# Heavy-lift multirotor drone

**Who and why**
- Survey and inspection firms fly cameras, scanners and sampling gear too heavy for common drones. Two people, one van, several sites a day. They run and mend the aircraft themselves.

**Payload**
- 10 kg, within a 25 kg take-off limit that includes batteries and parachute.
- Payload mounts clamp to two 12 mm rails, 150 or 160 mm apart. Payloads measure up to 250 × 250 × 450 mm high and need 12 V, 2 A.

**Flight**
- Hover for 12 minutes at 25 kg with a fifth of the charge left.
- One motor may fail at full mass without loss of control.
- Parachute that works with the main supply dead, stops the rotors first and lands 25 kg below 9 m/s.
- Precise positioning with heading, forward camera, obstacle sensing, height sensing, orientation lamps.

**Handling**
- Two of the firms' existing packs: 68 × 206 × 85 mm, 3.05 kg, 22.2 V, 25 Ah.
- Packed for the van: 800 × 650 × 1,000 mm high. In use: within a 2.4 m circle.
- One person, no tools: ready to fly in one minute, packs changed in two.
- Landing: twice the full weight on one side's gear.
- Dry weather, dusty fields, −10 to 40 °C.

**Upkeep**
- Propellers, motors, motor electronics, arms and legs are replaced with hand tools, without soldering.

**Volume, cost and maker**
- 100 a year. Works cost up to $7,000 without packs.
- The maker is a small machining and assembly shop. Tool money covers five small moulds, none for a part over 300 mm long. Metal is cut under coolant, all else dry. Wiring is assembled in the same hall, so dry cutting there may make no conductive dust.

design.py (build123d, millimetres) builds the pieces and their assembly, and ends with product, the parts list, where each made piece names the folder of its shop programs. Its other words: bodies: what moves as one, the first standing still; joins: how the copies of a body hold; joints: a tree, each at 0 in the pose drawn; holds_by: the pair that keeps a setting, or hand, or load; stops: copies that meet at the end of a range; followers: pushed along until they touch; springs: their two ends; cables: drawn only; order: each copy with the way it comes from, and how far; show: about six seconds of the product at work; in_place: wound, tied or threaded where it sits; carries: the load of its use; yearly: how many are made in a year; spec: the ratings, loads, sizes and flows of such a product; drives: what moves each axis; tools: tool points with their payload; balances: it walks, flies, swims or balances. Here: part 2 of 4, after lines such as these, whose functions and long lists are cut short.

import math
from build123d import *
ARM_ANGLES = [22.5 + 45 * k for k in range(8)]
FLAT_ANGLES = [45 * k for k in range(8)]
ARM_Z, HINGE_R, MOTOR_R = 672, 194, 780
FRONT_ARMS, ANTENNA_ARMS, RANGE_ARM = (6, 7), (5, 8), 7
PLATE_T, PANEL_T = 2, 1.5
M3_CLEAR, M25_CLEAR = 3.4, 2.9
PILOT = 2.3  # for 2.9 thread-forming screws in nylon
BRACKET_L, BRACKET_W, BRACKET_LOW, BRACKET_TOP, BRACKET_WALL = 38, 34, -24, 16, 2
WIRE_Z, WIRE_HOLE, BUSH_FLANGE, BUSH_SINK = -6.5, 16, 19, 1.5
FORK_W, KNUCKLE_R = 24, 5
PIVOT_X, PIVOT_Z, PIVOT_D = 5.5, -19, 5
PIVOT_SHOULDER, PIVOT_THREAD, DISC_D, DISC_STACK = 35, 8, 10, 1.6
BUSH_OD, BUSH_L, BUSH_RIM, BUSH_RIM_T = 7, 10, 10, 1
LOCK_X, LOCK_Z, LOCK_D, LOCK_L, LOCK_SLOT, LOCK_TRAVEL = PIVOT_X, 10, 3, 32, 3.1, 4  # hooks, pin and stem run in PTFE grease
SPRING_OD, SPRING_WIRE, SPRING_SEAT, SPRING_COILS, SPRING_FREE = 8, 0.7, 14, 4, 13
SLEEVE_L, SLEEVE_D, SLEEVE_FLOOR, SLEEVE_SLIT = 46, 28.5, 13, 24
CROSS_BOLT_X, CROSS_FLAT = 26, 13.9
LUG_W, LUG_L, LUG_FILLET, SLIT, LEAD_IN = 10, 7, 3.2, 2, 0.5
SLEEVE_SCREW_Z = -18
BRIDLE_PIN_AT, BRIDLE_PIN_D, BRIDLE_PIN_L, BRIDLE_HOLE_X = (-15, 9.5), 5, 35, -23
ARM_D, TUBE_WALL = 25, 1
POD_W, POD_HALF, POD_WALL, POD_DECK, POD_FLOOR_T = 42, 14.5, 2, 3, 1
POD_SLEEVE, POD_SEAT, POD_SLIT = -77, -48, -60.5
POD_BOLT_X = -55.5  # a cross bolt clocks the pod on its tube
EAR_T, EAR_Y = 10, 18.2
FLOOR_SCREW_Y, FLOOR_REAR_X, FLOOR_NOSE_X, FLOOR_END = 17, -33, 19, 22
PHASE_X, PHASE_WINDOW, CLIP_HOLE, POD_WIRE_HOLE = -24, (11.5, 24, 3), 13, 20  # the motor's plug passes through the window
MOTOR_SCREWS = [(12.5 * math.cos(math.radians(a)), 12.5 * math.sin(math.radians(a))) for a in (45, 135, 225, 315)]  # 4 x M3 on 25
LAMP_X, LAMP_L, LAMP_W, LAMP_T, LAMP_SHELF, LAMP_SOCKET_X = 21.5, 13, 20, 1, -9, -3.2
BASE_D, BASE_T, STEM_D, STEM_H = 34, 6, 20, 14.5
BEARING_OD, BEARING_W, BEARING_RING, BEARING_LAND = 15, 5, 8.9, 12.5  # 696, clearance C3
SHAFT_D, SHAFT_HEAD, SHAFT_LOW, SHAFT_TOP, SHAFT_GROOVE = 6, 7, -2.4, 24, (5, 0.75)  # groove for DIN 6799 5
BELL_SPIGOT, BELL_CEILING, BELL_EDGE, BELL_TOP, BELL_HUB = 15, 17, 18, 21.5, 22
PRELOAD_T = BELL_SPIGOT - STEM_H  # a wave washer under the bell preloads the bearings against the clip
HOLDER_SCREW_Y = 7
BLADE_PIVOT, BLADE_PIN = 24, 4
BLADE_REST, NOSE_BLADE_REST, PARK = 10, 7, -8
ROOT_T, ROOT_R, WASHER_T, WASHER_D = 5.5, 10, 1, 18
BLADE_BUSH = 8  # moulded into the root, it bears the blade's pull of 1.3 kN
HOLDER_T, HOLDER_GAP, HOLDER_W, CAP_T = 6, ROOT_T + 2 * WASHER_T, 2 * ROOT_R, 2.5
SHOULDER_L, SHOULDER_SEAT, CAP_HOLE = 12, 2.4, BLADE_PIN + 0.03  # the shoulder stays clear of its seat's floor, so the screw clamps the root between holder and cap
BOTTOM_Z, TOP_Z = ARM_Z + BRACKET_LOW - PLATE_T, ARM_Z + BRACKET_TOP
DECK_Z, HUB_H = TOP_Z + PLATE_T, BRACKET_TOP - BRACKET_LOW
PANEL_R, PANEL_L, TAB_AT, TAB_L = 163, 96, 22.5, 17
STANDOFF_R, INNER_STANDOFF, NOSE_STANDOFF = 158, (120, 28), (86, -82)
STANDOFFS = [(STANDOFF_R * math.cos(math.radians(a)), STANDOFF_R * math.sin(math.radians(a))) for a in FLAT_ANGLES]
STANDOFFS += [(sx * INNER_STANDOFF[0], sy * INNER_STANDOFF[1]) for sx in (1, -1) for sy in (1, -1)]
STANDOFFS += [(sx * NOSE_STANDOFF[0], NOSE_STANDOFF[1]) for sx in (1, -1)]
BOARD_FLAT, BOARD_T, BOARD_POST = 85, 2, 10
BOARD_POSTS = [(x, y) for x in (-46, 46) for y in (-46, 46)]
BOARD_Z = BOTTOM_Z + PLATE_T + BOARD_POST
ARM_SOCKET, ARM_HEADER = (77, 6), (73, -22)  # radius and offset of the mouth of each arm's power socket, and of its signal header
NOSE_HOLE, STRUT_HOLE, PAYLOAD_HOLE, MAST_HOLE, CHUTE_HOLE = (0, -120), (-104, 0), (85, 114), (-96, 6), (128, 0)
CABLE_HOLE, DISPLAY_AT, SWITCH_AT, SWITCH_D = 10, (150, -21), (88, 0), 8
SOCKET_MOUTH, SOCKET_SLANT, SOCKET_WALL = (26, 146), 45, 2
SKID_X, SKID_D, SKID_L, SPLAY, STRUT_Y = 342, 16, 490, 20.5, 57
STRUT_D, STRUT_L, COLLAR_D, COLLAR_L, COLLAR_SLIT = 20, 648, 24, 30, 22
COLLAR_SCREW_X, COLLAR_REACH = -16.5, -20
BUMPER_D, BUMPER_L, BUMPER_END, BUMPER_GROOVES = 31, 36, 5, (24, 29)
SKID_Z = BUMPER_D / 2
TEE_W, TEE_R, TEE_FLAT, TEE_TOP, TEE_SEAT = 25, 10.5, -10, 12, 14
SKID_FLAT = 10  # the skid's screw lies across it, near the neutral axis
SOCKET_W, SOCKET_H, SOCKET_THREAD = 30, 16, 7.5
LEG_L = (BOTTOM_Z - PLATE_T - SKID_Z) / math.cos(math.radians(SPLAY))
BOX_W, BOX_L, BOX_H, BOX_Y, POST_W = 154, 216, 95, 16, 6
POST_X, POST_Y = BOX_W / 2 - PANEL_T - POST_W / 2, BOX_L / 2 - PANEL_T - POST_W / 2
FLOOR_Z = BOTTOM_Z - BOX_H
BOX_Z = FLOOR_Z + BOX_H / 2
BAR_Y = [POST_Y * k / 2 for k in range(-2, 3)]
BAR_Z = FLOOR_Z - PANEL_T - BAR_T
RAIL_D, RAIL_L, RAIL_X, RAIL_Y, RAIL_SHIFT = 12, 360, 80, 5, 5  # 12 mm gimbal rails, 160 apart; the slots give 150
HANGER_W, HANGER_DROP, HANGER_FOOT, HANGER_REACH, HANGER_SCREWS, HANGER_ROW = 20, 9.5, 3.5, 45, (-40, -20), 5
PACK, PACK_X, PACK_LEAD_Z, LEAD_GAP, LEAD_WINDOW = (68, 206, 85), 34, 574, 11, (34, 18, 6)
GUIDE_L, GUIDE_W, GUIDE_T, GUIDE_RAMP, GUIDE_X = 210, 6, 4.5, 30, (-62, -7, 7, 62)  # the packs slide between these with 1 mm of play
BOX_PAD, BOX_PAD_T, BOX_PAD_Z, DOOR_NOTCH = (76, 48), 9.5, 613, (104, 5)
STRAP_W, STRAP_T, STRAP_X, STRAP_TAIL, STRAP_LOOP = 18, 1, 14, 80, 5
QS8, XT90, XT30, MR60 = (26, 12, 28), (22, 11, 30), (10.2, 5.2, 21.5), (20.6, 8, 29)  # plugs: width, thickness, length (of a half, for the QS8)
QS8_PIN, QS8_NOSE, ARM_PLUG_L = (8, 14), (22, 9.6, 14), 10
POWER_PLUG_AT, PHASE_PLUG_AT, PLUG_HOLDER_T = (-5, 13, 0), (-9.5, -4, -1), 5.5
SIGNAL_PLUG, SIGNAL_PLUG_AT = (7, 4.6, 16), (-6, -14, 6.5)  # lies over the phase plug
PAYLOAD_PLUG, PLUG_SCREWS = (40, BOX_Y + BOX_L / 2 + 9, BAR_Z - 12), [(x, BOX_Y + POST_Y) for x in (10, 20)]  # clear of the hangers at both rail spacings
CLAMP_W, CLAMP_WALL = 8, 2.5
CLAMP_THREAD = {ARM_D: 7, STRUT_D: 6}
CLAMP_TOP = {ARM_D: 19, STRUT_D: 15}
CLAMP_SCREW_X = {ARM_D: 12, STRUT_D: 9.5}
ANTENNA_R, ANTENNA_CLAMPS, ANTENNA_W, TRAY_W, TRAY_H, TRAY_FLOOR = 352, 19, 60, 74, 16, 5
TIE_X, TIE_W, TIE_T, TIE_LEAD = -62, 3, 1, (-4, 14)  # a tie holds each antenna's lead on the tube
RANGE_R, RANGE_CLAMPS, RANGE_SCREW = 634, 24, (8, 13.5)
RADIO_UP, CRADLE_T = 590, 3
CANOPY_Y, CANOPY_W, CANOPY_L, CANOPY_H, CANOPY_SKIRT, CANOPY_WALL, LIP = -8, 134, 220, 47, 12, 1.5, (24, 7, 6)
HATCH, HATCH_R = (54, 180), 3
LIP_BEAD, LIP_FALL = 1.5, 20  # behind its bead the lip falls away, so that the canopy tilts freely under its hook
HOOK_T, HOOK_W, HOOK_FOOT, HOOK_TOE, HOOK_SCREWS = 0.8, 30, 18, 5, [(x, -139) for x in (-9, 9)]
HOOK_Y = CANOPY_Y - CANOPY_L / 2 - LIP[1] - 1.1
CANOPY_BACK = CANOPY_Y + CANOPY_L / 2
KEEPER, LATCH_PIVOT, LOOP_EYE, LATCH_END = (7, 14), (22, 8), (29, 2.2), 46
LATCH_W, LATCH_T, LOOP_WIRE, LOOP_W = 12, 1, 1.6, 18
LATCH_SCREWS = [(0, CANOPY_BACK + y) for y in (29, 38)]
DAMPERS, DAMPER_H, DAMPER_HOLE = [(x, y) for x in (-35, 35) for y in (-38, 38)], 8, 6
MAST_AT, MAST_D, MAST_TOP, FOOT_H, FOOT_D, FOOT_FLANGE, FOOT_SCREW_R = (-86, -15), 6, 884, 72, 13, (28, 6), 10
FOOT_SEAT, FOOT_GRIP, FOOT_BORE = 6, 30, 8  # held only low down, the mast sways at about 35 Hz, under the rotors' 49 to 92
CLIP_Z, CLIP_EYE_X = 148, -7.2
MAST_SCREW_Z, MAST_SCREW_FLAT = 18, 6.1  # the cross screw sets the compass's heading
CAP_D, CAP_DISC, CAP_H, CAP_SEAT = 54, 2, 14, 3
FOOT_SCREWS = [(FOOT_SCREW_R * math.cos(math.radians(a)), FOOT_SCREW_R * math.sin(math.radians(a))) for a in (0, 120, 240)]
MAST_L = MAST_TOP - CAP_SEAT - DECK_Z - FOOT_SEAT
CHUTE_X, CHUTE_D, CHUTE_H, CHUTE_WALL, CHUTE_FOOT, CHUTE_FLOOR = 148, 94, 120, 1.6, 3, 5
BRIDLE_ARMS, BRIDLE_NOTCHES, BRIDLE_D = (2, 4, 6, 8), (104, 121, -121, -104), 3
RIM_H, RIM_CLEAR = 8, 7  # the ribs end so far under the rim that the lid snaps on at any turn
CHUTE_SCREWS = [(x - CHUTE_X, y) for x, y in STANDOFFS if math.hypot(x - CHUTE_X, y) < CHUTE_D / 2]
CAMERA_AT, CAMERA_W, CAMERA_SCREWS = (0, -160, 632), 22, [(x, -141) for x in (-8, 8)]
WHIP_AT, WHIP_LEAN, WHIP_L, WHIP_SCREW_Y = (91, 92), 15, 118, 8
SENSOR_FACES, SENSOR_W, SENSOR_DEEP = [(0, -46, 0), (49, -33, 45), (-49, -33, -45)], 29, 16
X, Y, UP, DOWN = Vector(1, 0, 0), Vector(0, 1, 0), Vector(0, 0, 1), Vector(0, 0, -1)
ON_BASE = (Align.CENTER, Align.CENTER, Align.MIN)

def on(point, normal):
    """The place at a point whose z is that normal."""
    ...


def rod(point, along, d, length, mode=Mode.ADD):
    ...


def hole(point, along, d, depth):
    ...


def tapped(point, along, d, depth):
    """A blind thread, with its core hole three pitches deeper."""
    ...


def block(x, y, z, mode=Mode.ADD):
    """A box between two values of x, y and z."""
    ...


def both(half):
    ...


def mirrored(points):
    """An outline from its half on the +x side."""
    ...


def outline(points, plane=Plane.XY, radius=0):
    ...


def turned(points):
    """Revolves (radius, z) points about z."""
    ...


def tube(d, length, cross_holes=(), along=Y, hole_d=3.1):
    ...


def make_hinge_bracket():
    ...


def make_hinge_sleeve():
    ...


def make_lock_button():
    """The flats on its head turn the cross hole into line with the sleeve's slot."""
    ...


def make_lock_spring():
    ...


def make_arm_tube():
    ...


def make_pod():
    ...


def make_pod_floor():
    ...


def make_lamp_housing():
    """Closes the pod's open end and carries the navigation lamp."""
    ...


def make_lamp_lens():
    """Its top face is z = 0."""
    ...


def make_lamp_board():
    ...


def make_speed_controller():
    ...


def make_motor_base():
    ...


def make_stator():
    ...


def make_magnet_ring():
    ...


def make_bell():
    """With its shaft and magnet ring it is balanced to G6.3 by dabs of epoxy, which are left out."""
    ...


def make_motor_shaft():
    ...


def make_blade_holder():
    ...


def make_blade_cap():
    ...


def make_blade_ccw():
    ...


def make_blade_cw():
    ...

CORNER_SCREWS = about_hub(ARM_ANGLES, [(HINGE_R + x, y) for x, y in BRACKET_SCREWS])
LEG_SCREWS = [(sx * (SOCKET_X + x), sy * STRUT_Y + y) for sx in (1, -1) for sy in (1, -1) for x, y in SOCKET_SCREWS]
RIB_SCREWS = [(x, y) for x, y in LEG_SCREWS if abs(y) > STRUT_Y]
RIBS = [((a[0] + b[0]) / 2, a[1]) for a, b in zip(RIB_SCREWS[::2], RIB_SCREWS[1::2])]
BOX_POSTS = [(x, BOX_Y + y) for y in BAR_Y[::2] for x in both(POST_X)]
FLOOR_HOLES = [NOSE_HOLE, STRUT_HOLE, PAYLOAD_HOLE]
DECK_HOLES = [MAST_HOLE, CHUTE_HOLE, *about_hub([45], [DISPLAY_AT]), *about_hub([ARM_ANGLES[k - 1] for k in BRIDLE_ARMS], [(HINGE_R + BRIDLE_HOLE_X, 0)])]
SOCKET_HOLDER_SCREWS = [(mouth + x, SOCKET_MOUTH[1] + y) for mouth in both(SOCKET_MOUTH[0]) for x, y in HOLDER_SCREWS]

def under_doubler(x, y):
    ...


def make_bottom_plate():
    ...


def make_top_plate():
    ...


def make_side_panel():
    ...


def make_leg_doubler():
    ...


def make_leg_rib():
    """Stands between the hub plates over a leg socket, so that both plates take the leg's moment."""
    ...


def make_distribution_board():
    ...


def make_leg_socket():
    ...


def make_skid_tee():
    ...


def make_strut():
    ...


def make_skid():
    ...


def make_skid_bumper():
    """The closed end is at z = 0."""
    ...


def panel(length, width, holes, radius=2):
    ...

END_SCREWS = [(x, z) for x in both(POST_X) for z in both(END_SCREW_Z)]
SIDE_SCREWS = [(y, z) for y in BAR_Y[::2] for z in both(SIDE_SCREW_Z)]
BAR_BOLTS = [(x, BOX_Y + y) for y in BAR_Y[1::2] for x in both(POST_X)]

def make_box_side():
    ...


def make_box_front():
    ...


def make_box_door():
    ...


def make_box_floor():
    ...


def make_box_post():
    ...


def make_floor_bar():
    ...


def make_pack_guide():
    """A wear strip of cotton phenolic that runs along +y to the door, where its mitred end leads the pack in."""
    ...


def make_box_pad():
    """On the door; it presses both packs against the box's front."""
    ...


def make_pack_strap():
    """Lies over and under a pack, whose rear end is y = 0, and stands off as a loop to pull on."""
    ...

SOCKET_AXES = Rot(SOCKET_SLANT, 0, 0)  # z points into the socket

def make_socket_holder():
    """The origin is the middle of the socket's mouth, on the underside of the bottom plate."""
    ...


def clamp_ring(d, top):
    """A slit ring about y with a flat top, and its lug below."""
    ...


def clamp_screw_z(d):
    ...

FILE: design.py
def make_rail_hanger():
    with BuildPart() as p:
        extrude(clamp_ring(RAIL_D, HANGER_DROP), HANGER_W / 2, both=True)
        block((-HANGER_REACH, -RAIL_D / 2), both(HANGER_W / 2), (HANGER_DROP - HANGER_FOOT, HANGER_DROP))
        with BuildSketch(Plane.XY.offset(HANGER_DROP)):
            with Locations(*[(x + RAIL_SHIFT / 2, y) for x in HANGER_SCREWS for y in both(HANGER_ROW)]):
                SlotCenterToCenter(RAIL_SHIFT, M3_CLEAR)
        extrude(amount=-HANGER_FOOT, mode=Mode.SUBTRACT)
        hole((0, 0, clamp_screw_z(RAIL_D)), X, M3_CLEAR, LUG_W / 2)
        hole((0, 0, clamp_screw_z(RAIL_D)), -X, 3, LUG_W / 2)
    return p.part


def make_rail():
    return tube(RAIL_D, RAIL_L)


def make_rail_cap():
    """Its floor lies on the rail's end at z = 0, and it runs along +z."""
    with BuildPart() as p:
        rod((0, 0, -2.5), UP, RAIL_D + 3, 14)
        fillet(p.edges().sort_by(Axis.Z)[0], 3)
        hole((0, 0, 0), UP, RAIL_D - 0.5, 14)
    return p.part


def tube_clamp(d):
    with BuildPart() as p:
        extrude(clamp_ring(d, CLAMP_TOP[d]), CLAMP_W / 2, both=True)
        for x in both(CLAMP_SCREW_X[d]):
            tapped((x, 0, CLAMP_TOP[d]), DOWN, 3, CLAMP_THREAD[d])
        hole((0, 0, clamp_screw_z(d)), X, M3_CLEAR, LUG_W / 2)
        hole((0, 0, clamp_screw_z(d)), -X, 3, LUG_W / 2)
    return p.part


def make_arm_clamp():
    return tube_clamp(ARM_D)


def make_strut_clamp():
    return tube_clamp(STRUT_D)


# ---------------------------------------------------------------- Canopy, mast and parachute
def canopy_shell(inset, mode):
    w, l, i = CANOPY_W / 2 - inset, CANOPY_L / 2 - inset, inset / 2
    skirt = mirrored([(w - 10, -l), (w, 10 - l), (w - 0.2, -58), (w - 0.5, -40), (w - 0.5, 30), (w - 0.2, 48), (w, l - 10), (w - 10, l)])
    crown = mirrored([(29 - i, i - 70), (35 - i, i - 64), (34.5 - i, -50), (28 - i, -36), (28 - i, 26), (34.5 - i, 40), (35 - i, 68 - i), (29 - i, 74 - i)])
    levels = ((skirt, 0), (skirt, CANOPY_SKIRT - i), (crown, CANOPY_H - inset))
    add(Solid.make_loft([Wire.make_polygon([(x, y, z) for x, y in points]) for points, z in levels], ruled=True), mode=mode)


def make_canopy():
    with BuildPart() as p:
        canopy_shell(0, Mode.ADD)
        width, reach, height = LIP
        tip, wall = -CANOPY_L / 2 - reach, 1 - CANOPY_L / 2
        fall = (wall - tip - LIP_BEAD) * math.tan(math.radians(LIP_FALL))
        extrude(outline([(tip, 0), (wall, 0), (wall, height - fall), (tip + LIP_BEAD, height), (tip, height)], Plane.YZ), width / 2, both=True)
        nose, floor = KEEPER[0] + LOOP_WIRE / 2, KEEPER[1] - LOOP_WIRE / 2
        keeper = [(-3, 0), (nose + 4, 0), (nose + 4, floor), (nose + 2.5, floor + 2.5), (nose, floor + 2.5), (nose, floor), (-3, floor)]
        extrude(Pos(0, CANOPY_L / 2, 0) * outline(keeper, Plane.YZ), LATCH_W / 2, both=True)
        canopy_shell(CANOPY_WALL, Mode.SUBTRACT)
        for x in both(HATCH[0] / 2 - HATCH_R):  # pegs that locate it in the corners of the plate's opening
            for side in (1, -1):
                block((x - 1, x + 1), (side * (HATCH[1] / 2 - HATCH_R), side * (CANOPY_L / 2 - 1)), (0, 4))
                rod((x, side * (HATCH[1] / 2 - HATCH_R), 4), DOWN, 2 * HATCH_R - 0.5, 4 + PLATE_T)
    return p.part


def make_canopy_hook():
    """Its foot lies toward -y, a slope of 45 degrees rises to y = 0, and the toe holds the canopy's front lip."""
    lip, shift = LIP[2], HOOK_T * math.tan(math.pi / 8)
    under = [(-HOOK_FOOT, 0), (-lip, 0), (0, lip), (HOOK_TOE, lip)]
    over = [(HOOK_TOE, lip + HOOK_T), (-shift, lip + HOOK_T), (-lip - shift, HOOK_T), (-HOOK_FOOT, HOOK_T)]
    with BuildPart() as p:
        with BuildSketch(Plane.YZ) as section:
            Polygon(*under, *over, align=None)
            for corners, radius in (((under[1], over[1]), 2 * HOOK_T), ((under[2], over[2]), HOOK_T)):
                fillet([v for v in section.vertices() if any(math.dist((v.X, v.Y), c) < 1e-6 for c in corners)], radius)
        extrude(amount=HOOK_W / 2, both=True)
        for x, y in HOOK_SCREWS:
            hole((x, y - HOOK_Y, 0), UP, M3_CLEAR, HOOK_T)
    return p.part


def make_controller_tray():
    with BuildPart() as p:
        with BuildSketch():
            RectangleRounded(86, 96, 8)
            with Locations(*DAMPERS):
                Circle(DAMPER_HOLE / 2, mode=Mode.SUBTRACT)
            with GridLocations(0, 30, 1, 3):
                SlotOverall(28, 14, mode=Mode.SUBTRACT)
        extrude(amount=PLATE_T)
    return p.part


def mast_foot_profile():
    (flange_d, flange_t), r = FOOT_FLANGE, FOOT_D / 2
    return [(0, 0), (flange_d / 2, 0), (flange_d / 2, flange_t), (r + 0.5, flange_t), (r, flange_t + 0.5), (r, FOOT_H - 1), (r - 1, FOOT_H), (0, FOOT_H)]


def make_mast_foot():
    with BuildPart() as p:
        turned(mast_foot_profile())
        hole((0, 0, FOOT_SEAT), UP, MAST_D + 0.1, FOOT_H)
        hole((0, 0, FOOT_GRIP), UP, FOOT_BORE, FOOT_H)
        with Locations((0, 0, FOOT_GRIP)):  # the drill's point leads the mast in
            Cone(0, FOOT_BORE / 2, FOOT_BORE / 2 * math.tan(math.radians(20)), align=(Align.CENTER, Align.CENTER, Align.MAX), mode=Mode.SUBTRACT)
        hole((0, -MAST_SCREW_FLAT, MAST_SCREW_Z), -Y, 4.5, 1)
        hole((0, 0, MAST_SCREW_Z), -Y, 2.1, FOOT_D)
        hole((0, 0, MAST_SCREW_Z), Y, 2, FOOT_D)
        for x, y in FOOT_SCREWS:
            hole((x, y, 0), UP, 3, FOOT_FLANGE[1])
    return p.part


def make_mast():
    return tube(MAST_D, MAST_L, [MAST_SCREW_Z - FOOT_SEAT], hole_d=2.1)


def mast_cap_profile():
    """The face that carries the receiver is z = 0."""
    return [(0, 0), (CAP_D / 2, 0), (CAP_D / 2, -CAP_DISC), (9, -CAP_DISC), (4.5, -CAP_H), (0, -CAP_H)]


def make_mast_cap():
    with BuildPart() as p:
        turned(mast_cap_profile())
        hole((0, 0, -CAP_SEAT), DOWN, MAST_D + 0.1, CAP_H)
    return p.part


def make_mast_clip():
    """Holds the receiver's lead beside the mast."""
    with BuildPart() as p:
        Cylinder(5, 26, align=ON_BASE)
        extrude(outline([(3, 0), (11, 0), (11, 8), (8, 12), (10, 20), (14, 29), (11, 29), (3, 24)], Plane.XZ), 3, both=True)
        rod((CLIP_EYE_X, 0, 0), UP, 7.5, 6)
        hole((CLIP_EYE_X, 0, 0), UP, 4.2, 6)
        hole((0, 0, 0), UP, MAST_D + 0.2, 26)
    return p.part


def make_canister():
    r = CHUTE_D / 2
    with BuildPart() as p:
        rod((0, 0, CHUTE_FOOT), UP, CHUTE_D, CHUTE_H - CHUTE_FOOT)
        rod((0, 0, CHUTE_H - RIM_H), UP, CHUTE_D + 4, RIM_H)
        with Locations((0, 0, CHUTE_FOOT)), PolarLocations(r, 8, 22.5):
            Box(4, 5, CHUTE_H - CHUTE_FOOT - RIM_H - RIM_CLEAR, align=ON_BASE)
        hole((0, 0, CHUTE_FOOT + CHUTE_FLOOR), UP, CHUTE_D - 2 * CHUTE_WALL, CHUTE_H)
        for a in FLAT_ANGLES:
            with BuildSketch(Plane.YZ.rotated((0, 0, a)).offset(r - 6)):
                with Locations(*[(y, 22 + 14 * row + 7 * (y > 0)) for y in (-6.2, 6.2) for row in range(6)]):
                    RegularPolygon(6.6, 6)
            extrude(amount=8, mode=Mode.SUBTRACT)
        with Locations(*[Rot(0, 0, a) * Pos(r, 0, CHUTE_H) for a in BRIDLE_NOTCHES]):
            Box(10, BRIDLE_D + 1.5, RIM_H + 1, mode=Mode.SUBTRACT)
        for x, y in CHUTE_SCREWS:
            rod((x, y, 0), UP, 10, CHUTE_FOOT)
            hole((x, y, 0), UP, M3_CLEAR, CHUTE_FOOT + CHUTE_FLOOR)
            hole((x, y, CHUTE_FOOT + CHUTE_FLOOR - 2), UP, 6.5, 2)
        hole((CHUTE_HOLE[0] - CHUTE_X, 0, 0), UP, 10, CHUTE_FOOT + CHUTE_FLOOR)
    return p.part


def make_canister_lid():
    """z = 0 lies on the canister's rim. Eight tabs snap 0.6 under the rim; their 45 degree ramps let go at about 100 N, half the ejector's force."""
    r = CHUTE_D / 2 + 2.2
    with BuildPart() as p:
        Cylinder(r + 1.5, 1.6, align=ON_BASE)
        tab = outline([(r, 0), (r, -7.8), (r - 0.8, -8.6), (r - 0.8, -9.4), (r + 0.2, -14), (r + 1, -14), (r + 1, 0)], Plane.XZ)
        for a in FLAT_ANGLES:
            revolve(Rot(0, 0, a - 8) * tab, Axis.Z, 16)
        with Locations((0, 0, -6)), PolarLocations(r + 1.2, 8, 22.5):
            Cylinder(0.9, 7.6, align=ON_BASE)
    return p.part


# ---------------------------------------------------------------- Sensor mounts
ANTENNA_SCREWS = [(x, y) for x in both(ANTENNA_CLAMPS) for y in both(CLAMP_SCREW_X[ARM_D])]
RANGE_SCREWS = [(x, y) for x in both(RANGE_CLAMPS) for y in both(CLAMP_SCREW_X[ARM_D])]
RANGE_EARS = [(x, y) for x in both(RANGE_SCREW[0]) for y in both(RANGE_SCREW[1])]
CRADLE_SCREWS = [(y + dy) for y in both(STRUT_Y) for dy in both(CLAMP_SCREW_X[STRUT_D])]


def make_antenna_tray():
    with BuildPart() as p:
        with BuildSketch():
            RectangleRounded(TRAY_W - 12, TRAY_W - 12, 3)
        with BuildSketch(Plane.XY.offset(TRAY_H - 5)):
            RectangleRounded(TRAY_W, TRAY_W, 3)
        loft()
        with BuildSketch(Plane.XY.offset(TRAY_H - 5)):
            RectangleRounded(TRAY_W, TRAY_W, 3)
            with GridLocations(TRAY_W - 4, TRAY_W - 4, 2, 2):
                Circle(6)
        extrude(amount=5)
        for y in both(TRAY_W / 2 - 1):
            rod((0, y, 2), UP, 13, TRAY_H - 2)
            hole((0, y, 2), UP, M3_CLEAR, TRAY_H)
        block(both(ANTENNA_W / 2 + 0.5), both(ANTENNA_W / 2 + 0.5), (TRAY_FLOOR, TRAY_H), Mode.SUBTRACT)
        with Locations((0, 0, TRAY_H)), GridLocations(TRAY_W - 4, TRAY_W - 4, 2, 2):
            Hole(1.7, 4)
        for x, y in ANTENNA_SCREWS:
            hole((x, y, 0), UP, M3_CLEAR, TRAY_FLOOR)
            hole((x, y, 3), UP, 6.5, TRAY_FLOOR)
        block((-TRAY_W, 0), both(3), (TRAY_FLOOR, TRAY_H), Mode.SUBTRACT)  # for the antenna's lead
    return p.part


def make_rangefinder_plate():
    with BuildPart() as p:
        extrude(panel(2 * RANGE_CLAMPS + 10, 36, RANGE_SCREWS + RANGE_EARS, 4), PLATE_T)
    return p.part


def make_radio_cradle():
    """Lies on the two strut clamps at x = 0; its tongue hangs plumb."""
    with BuildPart() as p:
        block((0, CRADLE_T), both(CRADLE_SCREWS[-1] + 5), both(7))
        with Locations(CRADLE_TONGUE):
            Box(CRADLE_T, 36, 60, align=(Align.MAX, Align.CENTER, Align.MAX))
        for y in CRADLE_SCREWS:
            hole((0, y, 0), X, M3_CLEAR, CRADLE_T)
        extrude(outline([(1, 6), (1, -6), (-8, -28), (-10, -27), (-4, 0)], Plane.XZ), 1.5, both=True)
    return p.part


CRADLE_TONGUE = Pos(CRADLE_T + 2.8, 0, 0) * Rot(0, SPLAY, 0)


def sensor_bar_plan(inset=0):
    return mirrored([(86 - inset, 0), (86 - inset, inset - 16), (62 - inset / 2, inset - 20), (36 - inset / 2, inset - 46)])


def make_sensor_bar():
    """Its back lies on the box's front, whose four screws hold it."""
    half, wall = 24, 1.6
    with BuildPart() as p:
        extrude(outline(sensor_bar_plan()), half, both=True)
        block(both(34), (-46, -14), (half, half + 3))
        extrude(outline(sensor_bar_plan(wall)), half - wall, both=True, mode=Mode.SUBTRACT)
        block(both(34 - wall), (wall - 46, -14 - wall), (0, half + 3 - wall), Mode.SUBTRACT)
        for x, y, a in SENSOR_FACES:
            with Locations(Pos(x, y, 0) * Rot(0, 0, a)):
                Box(SENSOR_W + 3.6, SENSOR_DEEP + wall, SENSOR_W + 3.6, align=(Align.CENTER, Align.MIN, Align.CENTER))
                Box(SENSOR_W + 0.4, 2 * SENSOR_DEEP, SENSOR_W + 0.4, mode=Mode.SUBTRACT)
                Box(12, 2 * (SENSOR_DEEP + wall), 12, mode=Mode.SUBTRACT)
        for x, z in END_SCREWS:
            block((x - 4.5, x + 4.5), (-2, 0), (math.copysign(half - wall, z), z))
            rod((x, 0, z), -Y, 9, 2)
            hole((x, 0, z), -Y, M3_CLEAR, 2)
        hole((0, -8, 0), UP, 10, half)
    return p.part


def make_camera_bracket():
    """z = 0 lies against the bottom plate; x and y are those of the camera's middle."""
    half, drop, back = CAMERA_W / 2, BOTTOM_Z - CAMERA_AT[2], CAMERA_SCREWS[0][1] - CAMERA_AT[1]
    with BuildPart() as p:
        block(both(half + 2.5), (-8, back + 4), (-2.5, 0))
        for side in (1, -1):
            block((side * half, side * (half + 2.5)), both(7), (-drop, 0))
            rod((side * half, 0, -drop), X * side, 14, 2.5)
            hole((side * half, 0, -drop), X * side, 2.4, 2.5)
        for x, _ in CAMERA_SCREWS:
            rod((x, back, 0), DOWN, 7.5, 10)
            hole((x, back, 0), DOWN, PILOT, 8.5)
        hole((0, -STANDOFF_R - CAMERA_AT[1], 0), DOWN, 7, 2.5)
    return p.part


def make_plug_holder():
    """z = 0 lies under the last floor bar; x and y are those of the payload plug."""
    spots = [(x - PAYLOAD_PLUG[0], y - PAYLOAD_PLUG[1]) for x, y in PLUG_SCREWS]
    (near, y), (far, _), half_w, half_t, low = spots[1], spots[0], XT90[0] / 2 + 0.2, XT90[1] / 2 + 0.2, (-PLUG_HOLDER_T, 0)
    with BuildPart() as p:
        block((far - 4, half_w + 2), both(half_t + 2), low)
        block((far - 4, near + 4), (y - 4, 0), low)
        block(both(half_w), both(half_t), low, Mode.SUBTRACT)
        for x, y in spots:
            hole((x, y, 0), DOWN, M3_CLEAR, PLUG_HOLDER_T)
    return p.part


def make_whip_holder():
    with BuildPart() as p:
        with BuildSketch():
            SlotCenterToCenter(2 * WHIP_SCREW_Y, 8, rotation=90)
        extrude(amount=-10)
        lean = (Rot(0, -WHIP_LEAN, 0) * Pos(0, 0, -1)).position
        rod(lean * 1.5, lean, 9, 20)
        hole(lean * -2, lean, 4.2, 24)
        for y in both(WHIP_SCREW_Y):
            hole((0, y, 0), DOWN, PILOT, 8.5)
    return p.part


# ---------------------------------------------------------------- Standard parts and bought units
def screw(d, length, head_d, head_h, key, domed=False):
    with BuildPart() as p:
        head = [(head_d / 2, 0.25 * head_h), (0.38 * head_d, 0.75 * head_h), (0.22 * head_d, head_h)] if domed else [(head_d / 2, head_h)]
        turned([(0, -length), (d / 2, -length), (d / 2, 0), (head_d / 2, 0), *head, (0, head_h)])
        with BuildSketch(Plane.XY.offset(head_h)):
            RegularPolygon(key / 2, 6, major_radius=False)
        extrude(amount=-0.6 * head_h, mode=Mode.SUBTRACT)
    return p.part


def button_screw(d, length):
    return screw(d, length, 1.9 * d if d != 2.5 else 4.7, 0.55 * d, 2 if d == 3 else 1.3, True)


def countersunk_screw(length):
    with BuildPart() as p:
        turned([(0, -length), (1.5, -length), (1.5, -1.86), (3.36, 0), (0, 0)])
    return p.part


def shoulder_screw(d, length, head, thread_l):
    """head: diameter, height and key. The thread is one size under the shoulder."""
    with BuildPart() as p:
        add(screw(d - 0.02, length, *head))
        rod((0, 0, -length), DOWN, d - 1, thread_l)
    return p.part


def ring(od, bore, height):
    with BuildPart() as p:
        Cylinder(od / 2, height, align=ON_BASE)
        if bore:
            Hole(bore / 2)
    return p.part


def hexagon(across, height, bore=3):
    with BuildPart() as p:
        with BuildSketch():
            RegularPolygon(across / 2, 6, major_radius=False, rotation=30)
        extrude(amount=height)
        Hole(bore / 2)
    return p.part


def stepped(*steps, bore=3):
    """A round part from (diameter, from z, to z) steps."""
    with BuildPart() as p:
        for d, low, high in steps:
            rod((0, 0, low), UP, d, high - low)
        if bore:
            Hole(bore / 2)
    return p.part


def e_clip(groove, od, thickness):
    with BuildPart() as p:
        add(ring(od, groove, thickness))
        block((0, od), both(0.42 * groove), (0, thickness), Mode.SUBTRACT)
    return p.part


def case(length, width, height, radius=2):
    with BuildPart() as p:
        with BuildSketch():
            RectangleRounded(length, width, radius)
        extrude(amount=height)
    return p.part


def make_bearing_inner_ring():
    return ring(BEARING_RING, SHAFT_D, BEARING_W)


def make_bearing_outer_ring():
    """With its two shields."""
    with BuildPart() as p:
        add(ring(BEARING_OD, 12, BEARING_W))
        add(Pos(0, 0, 0.3) * ring(BEARING_OD, BEARING_RING + 0.1, BEARING_W - 0.6))
    return p.part


def make_blade_bush():
    return ring(BLADE_BUSH, BLADE_PIN + 0.03, ROOT_T)


def make_damper():
    with BuildPart() as p:
        neck = DAMPER_HOLE / 2
        turned([(1.5, -PLATE_T - 1.5), (4, -PLATE_T - 1.5), (4, -PLATE_T), (neck, -PLATE_T), (neck, 0), (4.5, 0), (6, DAMPER_H / 2), (4.5, DAMPER_H), (neck, DAMPER_H), (neck, DAMPER_H + PLATE_T), (4, DAMPER_H + PLATE_T), (4, DAMPER_H + PLATE_T + 1.5), (1.5, DAMPER_H + PLATE_T + 1.5)])
    return p.part


def make_flight_controller():
    with BuildPart() as p:
        add(case(44, 94, 16, 4))
        with BuildSketch(Plane.XY.offset(16)):
            RectangleRounded(38, 38, 3)
        extrude(amount=16)
    return p.part


def make_latch_base():
    """y = 0 is the canopy's rear wall. The tab at its end stops the lever."""
    (y, z), half, ear = LATCH_PIVOT, LATCH_W / 2, 2.5
    with BuildPart() as p:
        block(both(half), (y - 6, LATCH_END - 2), (0, LATCH_T))
        block(both(half), (LATCH_END - 2 - LATCH_T, LATCH_END - 2), (0, z + 3))
        for side in (1, -1):
            block((side * (half - LATCH_T), side * half), (y - ear, y + ear), (0, z))
            rod((side * (half - LATCH_T), y, z), X * side, 2 * ear, LATCH_T)
        rod((-half - LATCH_T - 0.2, y, z), X, 2.5, LATCH_W + 2 * LATCH_T + 0.4)
        for x, screw_y in LATCH_SCREWS:
            hole((x, screw_y - CANOPY_BACK, 0), UP, M3_CLEAR, LATCH_T)
    return p.part

def make_latch_lever():
    (y, z), (eye_y, eye_z), half = LATCH_PIVOT, LOOP_EYE, LATCH_W / 2 + 0.2
    web, low = z + 3, eye_z - 1.8
    cheek = [(y - 3, web + LATCH_T), (y - 3, z - 2), (eye_y - 2, low), (eye_y + 2, low), (LATCH_END, web - 1), (LATCH_END, web + LATCH_T)]
    with BuildPart() as p:
        extrude(outline(cheek, Plane.YZ), half + LATCH_T, both=True)
        block(both(half), (0, LATCH_END), (0, web), Mode.SUBTRACT)
        hole((-LATCH_W, y, z), X, 2.6, 2 * LATCH_W)
        hole((-LATCH_W, eye_y, eye_z), X, LOOP_WIRE + 0.1, 2 * LATCH_W)
        for x, screw_y in LATCH_SCREWS:
            hole((x, screw_y - CANOPY_BACK, web), UP, 6.2, LATCH_T)
    return p.part


def make_latch_loop():
    half, hook = LOOP_W / 2, LATCH_W / 2 + 0.2
    with BuildPart() as p:
        with BuildLine() as wire:
            FilletPolyline(*[(x, *at) for x, at in ((hook, LOOP_EYE), (half, LOOP_EYE), (half, KEEPER), (-half, KEEPER), (-half, LOOP_EYE), (-hook, LOOP_EYE))], radius=LOOP_WIRE)
        with BuildSketch(Plane((hook, *LOOP_EYE), z_dir=X)):
            Circle(LOOP_WIRE / 2)
        sweep(path=wire.line)
    return p.part


def make_gnss_puck():
    with BuildPart() as p:
        with BuildSketch() as plan:
            RegularPolygon(26, 8, rotation=22.5)
            fillet(plan.vertices(), 4)
        extrude(amount=17)
        chamfer(p.edges().group_by(Axis.Z)[-1], 2)
    return p.part


def make_rangefinder():
    """z = 0 is its mounting face, and it looks along +z."""
    with BuildPart() as p:
        add(case(2 * RANGE_CLAMPS - 8, 20, 16))
        add(case(2 * RANGE_SCREW[0] + 8, 2 * RANGE_SCREW[1] + 7, 4))
        for x in both(13):
            rod((x, 0, 16), UP, 18, 20)
            hole((x, 0, 34), UP, 14, 2)
        for x, y in RANGE_EARS:
            hole((x, y, 0), UP, 3, 4)
    return p.part


def make_obstacle_sensor():
    with BuildPart() as p:
        add(case(SENSOR_W, SENSOR_W, SENSOR_DEEP))
        with Locations((0, 0, SENSOR_DEEP)), GridLocations(15, 15, 2, 2):
            Cylinder(5.5, 1.5, align=ON_BASE)
            Cylinder(4, 3, mode=Mode.SUBTRACT)
    return p.part


def make_camera():
    with BuildPart() as p:
        Box(CAMERA_W, CAMERA_W - 2, CAMERA_W - 1)
        rod((0, 0, 0), -Y, 12, 16)
        rod((0, -15, 0), -Y, 17, 8)
        hole((0, -22, 0), -Y, 12, 1)
        for side in (1, -1):
            hole((side * CAMERA_W / 2, 0, 0), X * -side, 2, 5)
    return p.part


def make_radio():
    """Lies on x = 0 and hangs from z = 0, with its two antennas."""
    with BuildPart() as p:
        block((0, 11), both(16), (-58, -2))
        with Locations((12, 0, -30)), GridLocations(0, 4, 1, 7):
            Box(2, 1.5, 40)
        for y, length in ((-9, 58), (9, 40)):
            rod((6, y, -58), DOWN, 8, 12)
            rod((6, y, -70), DOWN, 6, length - 12)
    return p.part


def keyed(width, thick, length):
    """A plug's outline, whose two cut corners set its polarity."""
    with BuildPart() as p:
        Box(width, thick, length)
        chamfer(p.edges().filter_by(Axis.Z).group_by(Axis.X)[-1], thick / 4)
    return p.part


def plug(width, thick, length):
    """A plug or a mated pair, about its middle."""
    with BuildPart() as p:
        add(keyed(width, thick, length))
        with Locations((0, thick / 2, 0), (0, -thick / 2, 0)), Locations((0, 0, -length / 4), (0, 0, 0), (0, 0, length / 4)):
            Box(width / 2, 1.2, 2, mode=Mode.SUBTRACT)
    return p.part


def make_pack_socket():
    """The aircraft's half. Its mouth is z = 0, and its pins end 1 inside the shroud."""
    width, thick, length = QS8_NOSE
    depth = length + 1
    with BuildPart() as p:
        add(Pos(0, 0, QS8[2] / 2) * plug(*QS8))
        add(Pos(0, 0, depth / 2) * keyed(width + 0.2, thick + 0.2, depth), mode=Mode.SUBTRACT)
        for x in both(LEAD_GAP / 2):
            rod((x, 0, depth), DOWN, *QS8_PIN)
    return p.part


def make_pack_plug():
    """The pack's half is always live, so its contacts are sleeves sunk in an insulating nose."""
    length = QS8_NOSE[2]
    with BuildPart() as p:
        add(Pos(0, 0, -QS8[2] / 2) * plug(*QS8))
        add(Pos(0, 0, length / 2) * keyed(*QS8_NOSE))
        for x in both(LEAD_GAP / 2):
            hole((x, 0, length), DOWN, QS8_PIN[0] - 0.04, QS8_PIN[1])
    return p.part


def make_grommet(hole_d, sheet):
    """z = 0 is the sheet's upper face."""
    return stepped((hole_d + 3, -sheet - 1.5, -sheet), (hole_d, -sheet, 0), (hole_d + 3, 0, 1.5), bore=hole_d - 2.5)


def make_edge_grommet(window, sheet):
    """z = 0 is the sheet's lower face."""
    length, width, radius = window
    with BuildPart() as p:
        for out, low, high, mode in ((1, -1, 0, Mode.ADD), (0, 0, sheet, Mode.ADD), (1, sheet, sheet + 1, Mode.ADD), (-1.2, -1, sheet + 1, Mode.SUBTRACT)):
            with BuildSketch(Plane.XY.offset(low)):
                RectangleRounded(length + 2 * out, width + 2 * out, radius + out)
            extrude(amount=high - low, mode=mode)
    return p.part


def make_cable_tie():
    with BuildPart() as p:
        with BuildSketch(Plane.YZ):
            for out, mode in ((TIE_T, Mode.ADD), (0, Mode.SUBTRACT)):
                Circle(ARM_D / 2 + out, mode=mode)
                with Locations(TIE_LEAD):
                    Circle(2.2 + out, mode=mode)
        extrude(amount=TIE_W / 2, both=True)
        block(both(2.5), both(2.5), (-ARM_D / 2 - 4.5, -ARM_D / 2 - TIE_T / 2))
    return p.part


def make_safety_switch():
    """z = 0 lies on the plate, under which its barb catches."""
    r, under = SWITCH_D / 2 - 0.05, -PLATE_T - 0.1
    with BuildPart() as p:
        turned([(0, -10), (r, -10), (r, under - 2), (r + 0.4, under), (r, under), (r, 0), (6, 0), (6, 5), (5, 6), (3, 6), (3, 9), (0, 9)])
    return p.part


def make_wire_bush():
    """z = 0 lies on the wall, behind which its two barbs catch."""
    r, wall = WIRE_HOLE / 2, BRACKET_WALL + 0.1
    with BuildPart() as p:
        add(stepped((WIRE_HOLE - 0.1, -wall, 0), (BUSH_FLANGE, 0, 1.2), bore=WIRE_HOLE - 2))
        for a in (-15, 165):
            revolve(Rot(0, 0, a) * outline([(r - 0.9, -wall), (r + 0.5, -wall), (r - 0.3, -wall - 2), (r - 0.9, -wall - 2)], Plane.XZ), Axis.Z, 30)
    return p.part


# ---------------------------------------------------------------- Places
def each(frames, *spots):
    return [frame * spot for frame in frames for spot in spots]


def upright(points, z):
    return [Pos(x, y, z) for x, y in points]


def hanging(points, z):
    return [on((x, y, z), DOWN) for x, y in points]


SIDES = [Rot(0, 0, 0), Rot(0, 0, 180)]
HINGES = [Rot(0, 0, a) * Pos(HINGE_R, 0, ARM_Z) for a in ARM_ANGLES]
PODS = each(HINGES, Pos(MOTOR_R - HINGE_R, 0, 0))
MOTORS = each(PODS, Pos(0, 0, POD_HALF))
HOLDERS = each(MOTORS, Pos(0, 0, BELL_TOP) * Rot(0, 0, 90))
RESTS = [(NOSE_BLADE_REST if k == FRONT_ARMS[0] else BLADE_REST, -NOSE_BLADE_REST if k == FRONT_ARMS[1] else -BLADE_REST) for k in range(1, 9)]
PIVOTS = [[holder * side * Pos(BLADE_PIVOT, 0, HOLDER_T) * Rot(0, 0, rest) for side, rest in zip(SIDES, rests)] for holder, rests in zip(HOLDERS, RESTS)]
BEARINGS = each(MOTORS, Pos(0, 0, 0), Pos(0, 0, STEM_H - BEARING_W))
LEGS = each(SIDES, *[Pos(SKID_X, y, SKID_Z) * Rot(0, -SPLAY, 0) for y in both(STRUT_Y)])
GEAR = each(SIDES, Pos(SKID_X, 0, SKID_Z) * Rot(0, -SPLAY, 0))
HANGERS = [Pos(0, BOX_Y, BAR_Z - HANGER_DROP) * place for place in each(SIDES, *[Pos(RAIL_X, y, 0) for y in both(POST_Y - HANGER_ROW)])]
ANTENNAS = [HINGES[k - 1] * Pos(ANTENNA_R - HINGE_R, 0, 0) for k in ANTENNA_ARMS]
TRAYS = each(ANTENNAS, Pos(0, 0, CLAMP_TOP[ARM_D]))
RANGE = HINGES[RANGE_ARM - 1] * Pos(RANGE_R - HINGE_R, 0, 0) * Rot(180, 0, 0)
RANGE_PLATE = RANGE * Pos(0, 0, CLAMP_TOP[ARM_D])
ARM_CLAMPS = each(ANTENNAS, *[Pos(x, 0, 0) * Rot(0, 0, 90) for x in both(ANTENNA_CLAMPS)]) + each([RANGE], *[Pos(x, 0, 0) * Rot(0, 0, 90) for x in both(RANGE_CLAMPS)])
STRUT_CLAMPS = each(LEGS[2:], Plane((0, 0, RADIO_UP), x_dir=Y, z_dir=X).location)
CRADLE = GEAR[1] * Pos(CLAMP_TOP[STRUT_D], 0, RADIO_UP)
BOX = Pos(0, BOX_Y, BOX_Z)
BOX_FRONT, BOX_BACK = BOX_Y - BOX_L / 2, BOX_Y + BOX_L / 2
SENSOR_BAR = Pos(0, BOX_FRONT, BOX_Z)
SENSORS = [SENSOR_BAR * Pos(x, y, 0) * Rot(0, 0, a) * Pos(0, SENSOR_DEEP, 0) * Rot(90, 0, 0) for x, y, a in SENSOR_FACES]
WHIPS = [Pos(WHIP_AT[0], WHIP_AT[1], BOTTOM_Z), Pos(-WHIP_AT[0], WHIP_AT[1], BOTTOM_Z) * Rot(0, 0, 180)]
WHIP_RODS = each(WHIPS, Rot(0, 180 - WHIP_LEAN, 0) * Pos(0, 0, 4))
MAST = Pos(*MAST_AT, DECK_Z)
CHUTE = Pos(CHUTE_X, 0, DECK_Z)
CONTROLLER = Pos(0, CANOPY_Y, DECK_Z + DAMPER_H + PLATE_T)
DISPLAY = Rot(0, 0, 45) * Pos(DISPLAY_AT[0] + 19, DISPLAY_AT[1], DECK_Z)
RTK_AT, RECEIVER_AT, HUB_FLOOR = (38, -112), (0, 102), BOTTOM_Z + PLATE_T
PACK_Y, PACK_Z = BOX_FRONT + PANEL_T + PACK[1] / 2, FLOOR_Z + GUIDE_T
PACK_BACK, BOARD_TOP = PACK_Y + PACK[1] / 2, BOARD_Z + BOARD_T
MOUTHS = [Pos(x, SOCKET_MOUTH[1], BOTTOM_Z) for x in (SOCKET_MOUTH[0], -SOCKET_MOUTH[0])]
SOCKETS = each(MOUTHS, SOCKET_AXES)
ARM_PLUGS = [Rot(0, 0, a) * Pos(ARM_SOCKET[0], ARM_SOCKET[1] + ARM_PLUG_L / 2, BOARD_TOP + XT30[1] / 2) * Rot(90, 0, 0) for a in ARM_ANGLES]
LATCH = Pos(0, CANOPY_BACK, DECK_Z)
EJECTOR_H = 24
LOWER_SCREWS = [on((x, y, BOTTOM_Z - PLATE_T * under_doubler(x, y)), DOWN) for x, y in CORNER_SCREWS + STANDOFFS]
UPPER_SCREWS = [(x, y) for x, y in CORNER_SCREWS + STANDOFFS if math.hypot(x - CHUTE_X, y) > CHUTE_D / 2]

if __name__ == "__main__":
    m3x6, m3x8, m3x10 = (button_screw(3, length) for length in (6, 8, 10))
    bracket, sleeve, button, spring, arm_tube = make_hinge_bracket(), make_hinge_sleeve(), make_lock_button(), make_lock_spring(), make_arm_tube()
    pivot_screw, disc_springs, pivot_nut = shoulder_screw(PIVOT_D, PIVOT_SHOULDER, (9, 2.5, 2.5), PIVOT_THREAD), ring(DISC_D, PIVOT_D + 0.2, DISC_STACK), hexagon(7, 5, 4)
    bush, lock_pin, bridle_pin = stepped((BUSH_RIM, 0, BUSH_RIM_T), (BUSH_OD, BUSH_RIM_T, BUSH_L), bore=PIVOT_D + 0.02), ring(LOCK_D, 0, LOCK_L), ring(BRIDLE_PIN_D, 0, BRIDLE_PIN_L)
    cross_bolt, knurled_nut, ear_screw = button_screw(3, 35), stepped((6, 0, 3.9), (12, 3.9, 6.9)), screw(2.5, 10, 4.5, 2.5, 2)
    pod, pod_floor, housing, lens, lamp, controller = make_pod(), make_pod_floor(), make_lamp_housing(), make_lamp_lens(), make_lamp_board(), make_speed_controller()
    wire_bush, grommet, arm_plug = make_wire_bush(), make_edge_grommet(PHASE_WINDOW, POD_DECK), plug(*XT30[:2], ARM_PLUG_L)
    floor_screw, nose_screw = button_screw(2.5, 6), button_screw(2.5, 30)
    base, stator, magnets, bell, shaft, shaft_clip = make_motor_base(), make_stator(), make_magnet_ring(), make_bell(), make_motor_shaft(), e_clip(5, 11, 0.7)
    inner, outer, preload = make_bearing_inner_ring(), make_bearing_outer_ring(), ring(BEARING_RING, SHAFT_D + 0.2, PRELOAD_T)
    holder, cap, ccw, cw = make_blade_holder(), make_blade_cap(), make_blade_ccw(), make_blade_cw()
    blade_bush, washer, blade_screw, holder_screw = make_blade_bush(), ring(WASHER_D, 4.2, WASHER_T), shoulder_screw(BLADE_PIN, SHOULDER_L, (6, 3, 2), 4), button_screw(3, 20)
    side_panel, doubler, standoff, board_post = make_side_panel(), make_leg_doubler(), hexagon(5, HUB_H), hexagon(5.5, BOARD_POST)
    leg_rib, rib_screw, plate_grommet = make_leg_rib(), screw(3, 50, 5.5, 3, 2.5), make_grommet(CABLE_HOLE, PLATE_T)
    socket, tee, strut, skid, bumper, skid_screw = make_leg_socket(), make_skid_tee(), make_strut(), make_skid(), make_skid_bumper(), button_screw(3, 25)
    box_side, box_post, floor_bar, hanger, rail = make_box_side(), make_box_post(), make_floor_bar(), make_rail_hanger(), make_rail()
    bar_screw, nut, thumb_screw = countersunk_screw(12), hexagon(5.5, 4), stepped((3, -6, 0), (12, 0, 3), bore=0)
    pack, pack_plug, pack_socket, socket_holder, guide, strap = case(*PACK, 4), make_pack_plug(), make_pack_socket(), make_socket_holder(), make_pack_guide(), make_pack_strap()
    arm_clamp, strut_clamp, tray, antenna = make_arm_clamp(), make_strut_clamp(), make_antenna_tray(), case(ANTENNA_W, ANTENNA_W, 15, 4)
    press_nut, damper, tapping, m3x4 = stepped((4.2, -0.9, 0), (6.3, 0, 1.5)), make_damper(), screw(2.9, 9.5, 5.5, 2.4, 2, True), screw(2, 6, 3.8, 2, 1.5)
    sensor, whip_holder, whip, rtk = make_obstacle_sensor(), make_whip_holder(), ring(4, 0, WHIP_L - 4), case(44, 30, 10)

    assembly = Compound(children=[
        Pos(0, 0, BOTTOM_Z) * make_bottom_plate(),  # Bottom plate-1
        Pos(0, 0, TOP_Z) * make_top_plate(),  # Top plate-1
        *[Rot(0, 0, a) * Plane((PANEL_R - PANEL_T / 2, 0, HUB_FLOOR + HUB_H / 2), x_dir=Y, z_dir=X).location * side_panel for a in FLAT_ANGLES],  # Side panel
        *[place * doubler for place in each(SIDES, Pos(0, 0, BOTTOM_Z - PLATE_T))],  # Leg doubler
        *[place * standoff for place in upright(STANDOFFS, HUB_FLOOR)],  # Hub standoff
        *[place * m3x8 for place in LOWER_SCREWS],  # Lower hub screw
        *[place * m3x8 for place in upright(UPPER_SCREWS, DECK_Z)],  # Upper hub screw
        *[place * bracket for place in HINGES],  # Hinge bracket
        *[place * wire_bush for place in each(HINGES, *[Plane((x, 0, WIRE_Z), x_dir=UP, z_dir=out).location for x, out in ((-BRACKET_L, -X), (-BUSH_SINK, X))])],  # Wire bush
        *[HINGES[k - 1] * on((BRIDLE_PIN_AT[0], -BRIDLE_PIN_L / 2, BRIDLE_PIN_AT[1]), Y) * bridle_pin for k in BRIDLE_ARMS],  # Bridle pin
        *[place * pivot_screw for place in each(HINGES, on((PIVOT_X, -BRACKET_W / 2, PIVOT_Z), -Y))],  # Pivot screw
        *[place * disc_springs for place in each(HINGES, on((PIVOT_X, BRACKET_W / 2, PIVOT_Z), Y))],  # Disc springs
        *[place * pivot_nut for place in each(HINGES, on((PIVOT_X, BRACKET_W / 2 + DISC_STACK, PIVOT_Z), Y))],  # Pivot nut
        *[place * sleeve for place in HINGES],  # Hinge sleeve
        *[place * bush for place in each(HINGES, on((PIVOT_X, FORK_W / 2, PIVOT_Z), -Y), on((PIVOT_X, -FORK_W / 2, PIVOT_Z), Y))],  # Hinge bush
        *[place * button for place in each(HINGES, Pos(LOCK_X, 0, 0))],  # Lock button
        *[place * spring for place in each(HINGES, Pos(LOCK_X, 0, SPRING_SEAT))],  # Lock spring
        *[place * lock_pin for place in each(HINGES, on((LOCK_X, -LOCK_L / 2, LOCK_Z), Y))],  # Lock pin
        *[place * arm_tube for place in each(HINGES, Pos(SLEEVE_FLOOR, 0, 0) * Rot(0, 90, 0))],  # Arm tube
        *[place * m3x10 for place in each(HINGES, on((SLEEVE_L - LUG_L / 2, LUG_W / 2, SLEEVE_SCREW_Z), Y))],  # Sleeve screw
        *[place * cross_bolt for place in each(HINGES, on((CROSS_BOLT_X, -CROSS_FLAT, 0), -Y))],  # Cross bolt
        *[place * knurled_nut for place in each(HINGES, on((CROSS_BOLT_X, CROSS_FLAT, 0), Y))],  # Knurled nut
        *[place * pod for place in PODS],  # Pod
        *[place * ear_screw for place in each(PODS, *[Pos(POD_SLEEVE + LUG_L / 2, y, EAR_T / 2) for y in both(EAR_Y)])],  # Pod screw
        *[place * cross_bolt for place in each(PODS, on((POD_BOLT_X, -POD_HALF, 0), -Y))],  # Pod bolt
        *[place * nut for place in each(PODS, on((POD_BOLT_X, POD_HALF, 0), Y))],  # Pod nut
        *[place * grommet for place in each(MOTORS, Pos(PHASE_X, 0, -POD_DECK))],  # Grommet
        *[place * pod_floor for place in each(PODS, Pos(0, 0, -POD_HALF - POD_FLOOR_T))],  # Pod floor
        *[place * floor_screw for place in each(PODS, *hanging([(FLOOR_REAR_X, y) for y in both(FLOOR_SCREW_Y)], -POD_HALF - POD_FLOOR_T))],  # Floor screw
        *[place * nose_screw for place in each(PODS, *hanging([(FLOOR_NOSE_X, y) for y in both(FLOOR_SCREW_Y)], -POD_HALF - POD_FLOOR_T))],  # Nose screw
        *[place * housing for k, place in enumerate(PODS, 1) if k not in FRONT_ARMS],  # Lamp housing
        *[PODS[k - 1] * housing for k in FRONT_ARMS],  # Front lamp housing
        *[place * lens for place in each(PODS, Pos(0, 0, -POD_HALF))],  # Lamp lens
        *[place * Pos(LAMP_X, 0, LAMP_SHELF) * Rot(180, 0, 0) * lamp for k, place in enumerate(PODS, 1) if k not in FRONT_ARMS],  # Lamp board
        *[PODS[k - 1] * Pos(LAMP_X, 0, LAMP_SHELF) * Rot(180, 0, 0) * lamp for k in FRONT_ARMS],  # Front lamp board
        *[place * controller for place in each(PODS, Pos(-9, 0, -POD_HALF))],  # Speed controller
        *[place * plug(*XT30) for place in each(PODS, Plane(POWER_PLUG_AT, x_dir=Y, z_dir=X).location)],  # Power plug
        *[place * plug(*MR60) for place in each(PODS, Plane(PHASE_PLUG_AT, x_dir=Y, z_dir=X).location)],  # Phase plug
        *[place * plug(*SIGNAL_PLUG) for place in each(PODS, Plane(SIGNAL_PLUG_AT, x_dir=Y, z_dir=X).location)],  # Signal plug
        *[place * base for place in MOTORS],  # Motor base
        *[place * m3x8 for place in each(MOTORS, *hanging(MOTOR_SCREWS, -POD_DECK))],  # Motor screw
        *[place * stator for place in MOTORS],  # Stator
        *[place * outer for place in BEARINGS],  # Bearing outer ring
        *[place * inner for place in BEARINGS],  # Bearing inner ring
        *[place * shaft for place in MOTORS],  # Motor shaft
        *[place * shaft_clip for place in each(MOTORS, Pos(0, 0, -0.7))],  # Shaft clip
        *[place * preload for place in each(MOTORS, Pos(0, 0, STEM_H))],  # Preload washer
        *[place * bell for place in each(MOTORS, Rot(0, 0, 90))],  # Bell
        *[place * magnets for place in MOTORS],  # Magnet ring
        *[place * holder for place in HOLDERS],  # Blade holder
        *[place * cap for place in each(HOLDERS, Pos(0, 0, HOLDER_T + HOLDER_GAP))],  # Blade cap
        *[place * holder_screw for place in each(HOLDERS, *[Pos(0, y, HOLDER_T + HOLDER_GAP + CAP_T) for y in both(HOLDER_SCREW_Y)])],  # Holder screw
        *[place * washer for place in sum(PIVOTS, [])],  # Lower washer
        *[place * blade_bush for place in each(sum(PIVOTS, []), Pos(0, 0, WASHER_T))],  # Blade bush
        *[place * washer for place in each(sum(PIVOTS, []), Pos(0, 0, HOLDER_GAP - WASHER_T))],  # Upper washer
        *[place * blade_screw for place in each(sum(PIVOTS, []), Pos(0, 0, HOLDER_GAP + CAP_T))],  # Blade screw
        *[place * ccw for place in each(sum(PIVOTS[::2], []), Pos(0, 0, HOLDER_GAP / 2))],  # Blade CCW
        *[place * cw for place in each(sum(PIVOTS[1::2], []), Pos(0, 0, HOLDER_GAP / 2))],  # Blade CW
        *[place * socket for place in each(LEGS, Pos(0, 0, LEG_L))],  # Leg socket
        *[Pos(x, y, HUB_FLOOR) * m3x10 for x, y in LEG_SCREWS if (x, y) not in RIB_SCREWS],  # Socket screw
        *[place * leg_rib for place in upright(RIBS, HUB_FLOOR)],  # Leg rib
        *[place * rib_screw for place in upright(RIB_SCREWS, DECK_Z)],  # Rib screw
        *[place * strut for place in each(LEGS, Pos(0, 0, TEE_SEAT))],  # Strut
        *[place * tee for place in LEGS],  # Skid tee
        *[place * m3x10 for place in each(LEGS, *[on((COLLAR_SCREW_X, -LUG_W / 2, z), -Y) for z in (LEG_L - SOCKET_H - COLLAR_L + LUG_L / 2, TEE_TOP + COLLAR_L - LUG_L / 2)])],  # Collar screw
        *[place * skid for place in each(GEAR, Pos(0, SKID_L / 2, 0) * Rot(90, 0, 0))],  # Skid
        *[place * skid_screw for place in each(LEGS, on((SKID_FLAT, 0, 0), X))],  # Skid screw
        *[place * nut for place in each(LEGS, on((-SKID_FLAT, 0, 0), -X))],  # Skid nut
        *[place * bumper for place in each(GEAR, *[on((0, side * (SKID_L / 2 + BUMPER_END), 0), Y * -side) for side in (1, -1)])],  # Skid bumper
        *[place * box_post for place in upright(BOX_POSTS, BOX_Z)],  # Box post
        *[place * m3x8 for place in upright(BOX_POSTS, HUB_FLOOR)],  # Post screw
        *[BOX * place * box_side for place in each(SIDES, Plane((BOX_W / 2 - PANEL_T, 0, 0), x_dir=Y, z_dir=X).location)],  # Box side
        *[BOX * place * m3x6 for place in each(SIDES, *[on((BOX_W / 2, y, z), X) for y, z in SIDE_SCREWS])],  # Side screw
        Pos(0, BOX_FRONT + PANEL_T, BOX_Z) * Rot(90, 0, 0) * make_box_front(),  # Box front-1
        *[SENSOR_BAR * on((x, -2, z), -Y) * m3x8 for x, z in END_SCREWS],  # Front screw
        Pos(0, BOX_BACK, BOX_Z) * Rot(90, 0, 0) * make_box_door(),  # Box door-1
        *[on((x, BOX_BACK, BOX_Z + z), Y) * thumb_screw for x, z in END_SCREWS],  # Door screw
        Pos(0, BOX_BACK - PANEL_T, BOX_PAD_Z) * Rot(90, 0, 0) * make_box_pad(),  # Box pad-1
        Pos(0, BOX_Y, FLOOR_Z - PANEL_T) * make_box_floor(),  # Box floor-1
        *[Pos(x, BOX_FRONT + PANEL_T, z) * Rot(0, turn, 0) * guide for z, turn in ((FLOOR_Z, 0), (BOTTOM_Z, 180)) for x in GUIDE_X],  # Pack guide
        *[Pos(0, BOX_Y + y, BAR_Z) * floor_bar for y in BAR_Y],  # Floor bar
        *[place * bar_screw for place in hanging(BOX_POSTS, BAR_Z)],  # End bar screw
        *[place * bar_screw for place in hanging(BAR_BOLTS, BAR_Z)],  # Bar screw
        *[place * nut for place in upright(BAR_BOLTS, FLOOR_Z)],  # Bar nut
        *[place * hanger for place in HANGERS],  # Rail hanger
        *[on((side * (RAIL_X + x), BOX_Y + y, BAR_Z - HANGER_FOOT), DOWN) * m3x8 for side in (1, -1) for y in both(POST_Y) for x in HANGER_SCREWS],  # Hanger screw
        *[place * m3x10 for place in each(HANGERS, on((LUG_W / 2, 0, clamp_screw_z(RAIL_D)), X))],  # Rail screw
        *[on((x, RAIL_Y - RAIL_L / 2, BAR_Z - HANGER_DROP), Y) * rail for x in (RAIL_X, -RAIL_X)],  # Rail
        *[on((x, RAIL_Y + side * RAIL_L / 2, BAR_Z - HANGER_DROP), Y * -side) * make_rail_cap() for x in (RAIL_X, -RAIL_X) for side in (1, -1)],  # Rail cap
        *[Pos(x, PACK_Y, PACK_Z) * pack for x in (PACK_X, -PACK_X)],  # Battery pack
        *[Pos(side * (PACK_X + STRAP_X), PACK_BACK, PACK_Z + PACK[2] / 2) * strap for side in (1, -1)],  # Pack strap
        *[place * pack_plug for place in SOCKETS],  # Pack plug
        *[place * pack_socket for place in SOCKETS],  # Pack socket
        *[place * socket_holder for place in MOUTHS],  # Socket holder
        *[place * tapping for place in hanging(SOCKET_HOLDER_SCREWS, BOTTOM_Z)],  # Socket holder screw
        *[Pos(x, BOX_BACK, PACK_LEAD_Z) * Rot(90, 0, 0) * make_edge_grommet(LEAD_WINDOW, PANEL_T) for x in both(SOCKET_MOUTH[0])],  # Door grommet
        *[place * plate_grommet for place in upright(FLOOR_HOLES, HUB_FLOOR) + upright(DECK_HOLES, DECK_Z)],  # Plate grommet
        Pos(*PAYLOAD_PLUG[:2], BAR_Z) * make_plug_holder(),  # Plug holder-1
        Pos(PAYLOAD_PLUG) * plug(*XT90),  # Payload plug-1
        *[place * m3x10 for place in hanging(PLUG_SCREWS, BAR_Z - PLUG_HOLDER_T)],  # Plug screw
        *[place * board_post for place in upright(BOARD_POSTS, HUB_FLOOR)],  # Board post
        *[place * m3x6 for place in hanging(BOARD_POSTS, BOTTOM_Z)],  # Lower board screw
        *[place * m3x6 for place in upright(BOARD_POSTS, BOARD_TOP)],  # Upper board screw
        Pos(0, 0, BOARD_Z) * make_distribution_board(),  # Distribution board-1
        *[place * arm_plug for place in ARM_PLUGS],  # Arm plug
        *[Pos(x, RTK_AT[1], HUB_FLOOR) * rtk for x in both(RTK_AT[0])],  # Precision receiver
